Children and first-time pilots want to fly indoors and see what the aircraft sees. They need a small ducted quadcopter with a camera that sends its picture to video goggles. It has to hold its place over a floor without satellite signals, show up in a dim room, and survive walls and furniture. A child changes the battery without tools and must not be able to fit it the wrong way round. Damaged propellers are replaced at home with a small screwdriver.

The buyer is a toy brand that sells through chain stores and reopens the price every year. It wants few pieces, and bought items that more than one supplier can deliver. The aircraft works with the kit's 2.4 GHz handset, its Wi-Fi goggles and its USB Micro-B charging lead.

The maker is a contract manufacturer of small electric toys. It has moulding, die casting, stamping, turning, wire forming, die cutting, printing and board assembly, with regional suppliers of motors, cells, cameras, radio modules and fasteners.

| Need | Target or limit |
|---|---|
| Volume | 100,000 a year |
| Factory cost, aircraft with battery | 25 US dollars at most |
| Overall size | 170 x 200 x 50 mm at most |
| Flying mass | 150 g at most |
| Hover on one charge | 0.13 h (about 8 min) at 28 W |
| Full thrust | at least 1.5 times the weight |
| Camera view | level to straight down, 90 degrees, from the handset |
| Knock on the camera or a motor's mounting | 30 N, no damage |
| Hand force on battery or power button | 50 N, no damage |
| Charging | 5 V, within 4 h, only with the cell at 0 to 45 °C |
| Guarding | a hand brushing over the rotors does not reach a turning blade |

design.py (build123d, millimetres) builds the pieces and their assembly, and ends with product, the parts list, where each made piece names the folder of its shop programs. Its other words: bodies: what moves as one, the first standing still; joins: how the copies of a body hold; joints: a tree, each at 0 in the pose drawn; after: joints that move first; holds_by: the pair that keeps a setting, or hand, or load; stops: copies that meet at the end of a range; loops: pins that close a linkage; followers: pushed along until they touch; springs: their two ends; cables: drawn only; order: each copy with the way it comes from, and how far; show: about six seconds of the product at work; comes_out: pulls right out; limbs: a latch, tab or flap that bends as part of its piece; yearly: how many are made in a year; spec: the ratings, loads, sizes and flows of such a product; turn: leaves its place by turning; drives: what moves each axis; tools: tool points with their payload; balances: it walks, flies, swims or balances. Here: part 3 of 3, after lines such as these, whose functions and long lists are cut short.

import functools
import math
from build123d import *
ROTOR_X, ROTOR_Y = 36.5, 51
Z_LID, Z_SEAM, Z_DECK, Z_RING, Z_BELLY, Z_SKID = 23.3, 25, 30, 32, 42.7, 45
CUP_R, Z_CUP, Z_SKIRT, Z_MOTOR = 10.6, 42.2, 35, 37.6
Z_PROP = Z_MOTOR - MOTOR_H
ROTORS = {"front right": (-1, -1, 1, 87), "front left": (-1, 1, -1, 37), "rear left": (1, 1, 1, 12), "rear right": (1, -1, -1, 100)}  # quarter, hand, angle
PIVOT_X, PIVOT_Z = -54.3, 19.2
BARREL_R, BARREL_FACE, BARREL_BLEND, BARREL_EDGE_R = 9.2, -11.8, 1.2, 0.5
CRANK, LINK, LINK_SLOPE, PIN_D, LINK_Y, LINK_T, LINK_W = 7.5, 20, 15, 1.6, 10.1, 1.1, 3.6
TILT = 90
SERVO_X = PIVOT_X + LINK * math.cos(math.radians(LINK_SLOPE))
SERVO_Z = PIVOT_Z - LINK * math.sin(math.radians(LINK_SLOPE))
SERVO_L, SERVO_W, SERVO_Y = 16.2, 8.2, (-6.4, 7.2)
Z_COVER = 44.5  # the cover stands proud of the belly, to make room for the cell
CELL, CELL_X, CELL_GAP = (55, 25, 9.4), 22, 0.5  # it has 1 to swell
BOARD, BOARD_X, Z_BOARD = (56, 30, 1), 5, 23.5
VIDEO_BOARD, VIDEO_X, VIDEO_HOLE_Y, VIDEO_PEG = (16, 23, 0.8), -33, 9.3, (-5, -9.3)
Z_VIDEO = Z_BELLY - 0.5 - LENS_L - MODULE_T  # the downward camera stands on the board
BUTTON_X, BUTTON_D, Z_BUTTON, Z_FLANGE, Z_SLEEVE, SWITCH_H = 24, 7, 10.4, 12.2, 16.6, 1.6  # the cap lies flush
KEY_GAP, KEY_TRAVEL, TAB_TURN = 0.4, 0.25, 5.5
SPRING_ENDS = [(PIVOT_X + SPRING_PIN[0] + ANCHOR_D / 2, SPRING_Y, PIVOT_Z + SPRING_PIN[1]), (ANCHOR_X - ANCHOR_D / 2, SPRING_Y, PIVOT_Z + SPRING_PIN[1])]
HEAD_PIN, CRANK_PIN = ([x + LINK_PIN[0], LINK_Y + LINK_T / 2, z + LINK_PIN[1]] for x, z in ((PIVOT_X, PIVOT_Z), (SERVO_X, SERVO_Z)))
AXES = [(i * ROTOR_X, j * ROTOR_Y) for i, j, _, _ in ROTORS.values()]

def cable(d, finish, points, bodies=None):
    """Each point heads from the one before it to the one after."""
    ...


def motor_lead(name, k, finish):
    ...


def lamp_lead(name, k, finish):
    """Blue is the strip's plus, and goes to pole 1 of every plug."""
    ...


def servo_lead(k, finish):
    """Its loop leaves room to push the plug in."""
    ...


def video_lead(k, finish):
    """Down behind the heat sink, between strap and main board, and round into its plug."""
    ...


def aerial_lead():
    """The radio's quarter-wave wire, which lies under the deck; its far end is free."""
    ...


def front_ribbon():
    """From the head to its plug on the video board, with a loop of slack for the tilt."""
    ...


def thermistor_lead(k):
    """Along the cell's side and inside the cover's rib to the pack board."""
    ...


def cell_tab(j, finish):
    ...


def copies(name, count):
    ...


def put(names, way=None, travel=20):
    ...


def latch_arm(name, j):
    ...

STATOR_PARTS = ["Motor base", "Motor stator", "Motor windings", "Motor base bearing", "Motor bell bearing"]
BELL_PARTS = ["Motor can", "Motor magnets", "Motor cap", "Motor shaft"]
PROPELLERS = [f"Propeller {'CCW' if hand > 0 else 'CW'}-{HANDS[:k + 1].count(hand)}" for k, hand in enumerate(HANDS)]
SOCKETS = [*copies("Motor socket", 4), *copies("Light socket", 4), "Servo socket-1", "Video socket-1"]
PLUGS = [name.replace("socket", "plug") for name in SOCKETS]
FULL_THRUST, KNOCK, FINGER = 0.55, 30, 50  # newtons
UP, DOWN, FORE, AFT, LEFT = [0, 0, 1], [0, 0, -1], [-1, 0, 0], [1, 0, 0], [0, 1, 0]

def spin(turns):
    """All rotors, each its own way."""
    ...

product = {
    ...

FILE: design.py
    "joins": [
        *[[name, "Frame-1", "snap"] for name in copies("Grille", 2)],
        *[[name, "Frame-1", "glue"] for name in [*copies("Landing pad", 4), *copies("Light strip", 4)]],  # by their adhesive backing
        ["Heat sink-1", "Video board-1", "glue"],  # by its thermal tape
        ["Flow camera-1", "Video board-1", "solder"],
        ["Front camera plug-1", "Video board-1", "press"],
        *[[name, "Camera shell-1", "glue"] for name in ("Front camera-1", "Lens bezel-1")],
        *[[name, "Main board-1", "solder"] for name in [*SOCKETS, "Power switch-1", "Battery plug-1"]],
        *[[a, b, "snap"] for a, b in zip(PLUGS, SOCKETS)],
        *[[f"{name} lens-1", f"{name}-1", "glue"] for name in ("Front camera", "Flow camera")],
        ["Front camera ribbon-1", "Front camera-1", "solder"],
        ["Battery cover-1", "Battery base-1", "weld"],
        ["Cell-1", "Battery base-1", "glue"],  # by double-sided tape
        ["Cell thermistor-1", "Cell-1", "glue"],  # under a strip of tape
        ["Battery socket-1", "Pack board-1", "solder"],
    ],
    "joints": [
        *[{"name": f"{name} rotor", "type": "hinge", "on": "frame", "moves": name, "at": [*at, Z_PROP], "axis": UP} for name, at in zip(ROTORS, AXES)],
        {"name": "tilt", "type": "hinge", "on": "frame", "moves": "crank", "at": [SERVO_X, SERVO_Y[1], SERVO_Z], "axis": [0, 1, 0], "range": [0, TILT]},
        {"name": "camera pivot", "type": "hinge", "on": "frame", "moves": "camera", "at": [PIVOT_X, 0, PIVOT_Z], "axis": [0, 1, 0]},
        {"name": "link pin", "type": "hinge", "on": "camera", "moves": "link", "at": HEAD_PIN, "axis": [0, 1, 0]},
        {"name": "battery", "type": "slide", "on": "frame", "moves": "battery", "at": [CELL_X, 0, Z_DECK + 1], "axis": AFT, "range": [0, 80], "comes_out": True,
         "after": {"left tab": TAB_TURN, "right tab": TAB_TURN}, "holds_by": ["Battery latch-1", "Frame-1"]},
        # The switch's own spring pushes the button back
        {"name": "button", "type": "slide", "on": "frame", "moves": "button", "at": [BUTTON_X, 0, Z_FLANGE + 2], "axis": UP, "range": [0, KEY_GAP + KEY_TRAVEL], "holds_by": "hand"},
        {"name": "key", "type": "slide", "on": "frame", "moves": "plunger", "at": [BUTTON_X, 0, Z_BOARD - BOARD[2] - 1], "axis": UP, "range": [0, KEY_TRAVEL]},
    ],
    "loops": [{"between": ["link", "crank"], "at": CRANK_PIN, "axis": [0, 1, 0]}],  # the pin leaves the slot's end only under a knock
    "springs": [{"copy": "Tilt spring-1", "from": ["camera", SPRING_ENDS[0]], "to": ["frame", SPRING_ENDS[1]]}],
    "limbs": [latch_arm("left tab", 1), latch_arm("right tab", -1)],
    "followers": [{"joint": "key", "between": ["Power switch plunger-1", "Power button-1"], "toward": -1}],
    "stops": [
        {"joint": "battery", "at": 0, "between": ["Battery base-1", "Frame-1"]},
        {"joint": "button", "at": 0, "between": ["Power button-1", "Canopy-1"]},
        {"joint": "button", "at": KEY_GAP + KEY_TRAVEL, "between": ["Power button-1", "Power switch-1"]},  # the plunger bottoms inside the switch
    ],
    # A motor of 9000 rpm/V gives 1.06 mN m an ampere over its idle 0.35 A. Hover: 2.9 A, 17,900 rpm, 0.35 N. Full thrust: 4.5 A, 22,700 rpm, 0.55 N.
    "drives": [
        *[{"joint": f"{name} rotor", "by": [f"Motor stator-{k + 1}", f"Motor can-{k + 1}"], "rated": 0.003, "peak": 0.0044, "speed": 136000} for k, name in enumerate(ROTORS)],
        {"joint": "tilt", "by": ["Tilt servo case-1", "Tilt servo output-1"], "rated": 0.005, "peak": 0.015, "speed": 400},
    ],
    "tools": [{"on": "Front camera-1", "at": [PIVOT_X + BARREL_FACE, 0, PIVOT_Z], "payload_kg": 0}],
    "balances": True,
    # VBAT: the cell, 3.7 V, 8 A mean and 18.5 A peak, through the pack board's 25 A fuse and protection switches (they trip at 40 A or more) and the blade header on the main board.
    # +3V3: regulator on the main board, 0.05 A, for controller, inertial sensor, barometer, radio and the four motor processors.
    # Motors: each on three half bridges from VBAT, by three 26 AWG leads and a keyed 6 A plug; no brakes or encoders, position by back-EMF.
    #   Each driver keeps its motor's volts within 0.68 V of the back-EMF that it measures, so the 0.15 ohm of motor, leads and bridge take 4.5 A at most, in a throttle step too.
    # Light strips: VBAT, 0.1 A in all, switched by a MOSFET, by two leads each.
    # AUX: VBAT through a MOSFET that is off in standby. Tilt servo: 0.25 A and a pulse from the controller, by three leads.
    #   Video board: 0.3 A and a serial line for the optical flow, by four leads; it carries the downward camera and feeds the front one by its ribbon.
    # Charging: USB, 0.4 A, only while the thermistor on the cell reads 0 to 45 C; it has two leads to the pack board.
    # Stop: the power button, held for two seconds, and the handset's stop command make the controller cut all four drives; pulling the pack isolates them.
    "cables": [
        *[motor_lead(name, k, f"{colour} plastic") for name in ROTORS for k, colour in ((-1, "white"), (0, "black"), (1, "red"))],
        *[lamp_lead(name, k, f"{colour} plastic") for name in ROTORS for k, colour in ((-1, "black"), (1, "blue"))],
        cell_tab(-1, "nickel"),
        cell_tab(1, "nickel"),
        *[servo_lead(k, f"{colour} plastic") for k, colour in ((-1, "brown"), (0, "red"), (1, "orange"))],
        *[video_lead(k, f"{colour} plastic") for k, colour in ((-1.5, "red"), (-0.5, "black"), (0.5, "yellow"), (1.5, "white"))],
        front_ribbon(),
        *map(thermistor_lead, range(2)),
        aerial_lead(),
        # The video board's aerial
        cable(0.6, "grey plastic", [[VIDEO_X + 5, -9.3, Z_VIDEO - VIDEO_BOARD[2]], [VIDEO_X + 5, -9.6, 28], [-26.8, -10.2, 23.2], [-24, -10.9, 21.4], [-19, -12, 19.9], [-13, -12.5, 18.5]]),
    ],
    "order": [
        {"group": "board", "steps": [put("Main board-1"), put([*SOCKETS[:8], "Battery plug-1"], UP), put(SOCKETS[8:], DOWN), put(["Power switch-1", "Power switch plunger-1"], DOWN)]},
        {"group": "video", "steps": [put("Video board-1"), put(["Flow camera-1", "Flow camera lens-1"], UP)]},
        {"group": "head", "steps": [
            put("Camera shell-1"),
            put(["Front camera-1", "Front camera lens-1", "Front camera ribbon-1"], AFT, 25),
            put("Camera back-1", AFT),
            put(copies("Camera screw", 2), AFT),
            put("Lens bezel-1", FORE),
            {**put("Tilt link-1", LEFT, 10), "turn": {"at": HEAD_PIN, "axis": LEFT, "angle": -180 - LINK_SLOPE}},
        ]},
        {"group": "servo", "steps": [put("Servo strap-1"), put(["Tilt servo case-1", "Tilt servo output-1"], DOWN), put(copies("Servo screw", 2), DOWN)]},
        {"group": "belly", "steps": [
            put("Frame-1"),
            *[step for k in range(4) for step in (put([f"{part}-{k + 1}" for part in STATOR_PARTS + BELL_PARTS], DOWN, 30), put(copies("Motor screw", 16)[4 * k:4 * k + 4], UP))],
            put(copies("Light strip", 4), DOWN),
            put("@video", DOWN, 30),
            put(copies("Board screw", 6)[4:], DOWN, 30),
            put("@head", DOWN, 30),
            put("Front camera plug-1", DOWN, 12),
            put("Heat sink-1", DOWN),
            put("@board", DOWN, 30),
            put(copies("Board screw", 4), DOWN),
            *[put([name for name, (_, j, _, _) in zip(PLUGS, [*ROTORS.values()] * 2) if j == side], [0, side, 0], 5) for side in (1, -1)],
            put("Video plug-1", DOWN, 5),
            put("@servo", DOWN),
            put(copies("Strap screw", 3), DOWN),
            put("Servo plug-1", DOWN, 5),
            put("Servo crank-1", LEFT, 10),
            put("Crank screw-1", LEFT, 10),
            put("Tilt spring-1", DOWN),
        ]},
        {"group": "charger", "steps": [put("Pack board-1"), put("Battery socket-1", UP)]},
        {"group": "pack", "steps": [
            put("Battery base-1"), put("Battery latch-1", UP), put("@charger", UP), put("Cell-1", UP), put("Cell thermistor-1", [0, -1, 0], 6), put("Battery cover-1", UP),
        ]},
        put("Canopy-1"),
        put("Power button-1", UP, 30),
        put("@belly", UP, 30),
        put(copies("Shell screw", 16), UP),
        put(PROPELLERS, DOWN, 30),
        put(copies("Propeller screw", 8), DOWN, 30),
        put(copies("Landing pad", 4), UP),
        put(copies("Grille", 2), DOWN, 35),  # the canopy's fins spread their hooks
        put("@pack", AFT, 95),
    ],
    "show": [
        {"move": {"button": KEY_GAP + KEY_TRAVEL}, "seconds": 0.3},
        {"light": True, "move": {**spin(1), "button": 0}, "seconds": 1},
        {"move": {**spin(5), "tilt": TILT}, "seconds": 2, "steady": True},
        {"move": {**spin(9), "tilt": 0}, "seconds": 2, "steady": True},
        {"move": spin(10), "seconds": 1},
    ],
    "spec": {"size": [155, 180, 45], "grams": 141, "volts": 3.7, "watts": 28, "run_hours": 0.13, "loads": [
        *[{"on": name, "newtons": FULL_THRUST, "way": DOWN} for name in PROPELLERS],
        {"on": "Camera shell-1", "newtons": KNOCK, "way": AFT, "at": [PIVOT_X + BARREL_FACE, 0, PIVOT_Z + BARREL_R - 1]},
        {"on": "Frame-1", "newtons": KNOCK, "way": DOWN, "at": [ROTOR_X, ROTOR_Y + CUP_R - 0.5, Z_CUP]},
        *[{"on": "Battery cover-1", "newtons": FINGER, "way": way, "at": [CELL_X, 0, Z_COVER]} for way in (AFT, UP)],
        {"joint": "button", "newtons": FINGER},
    ]},
}
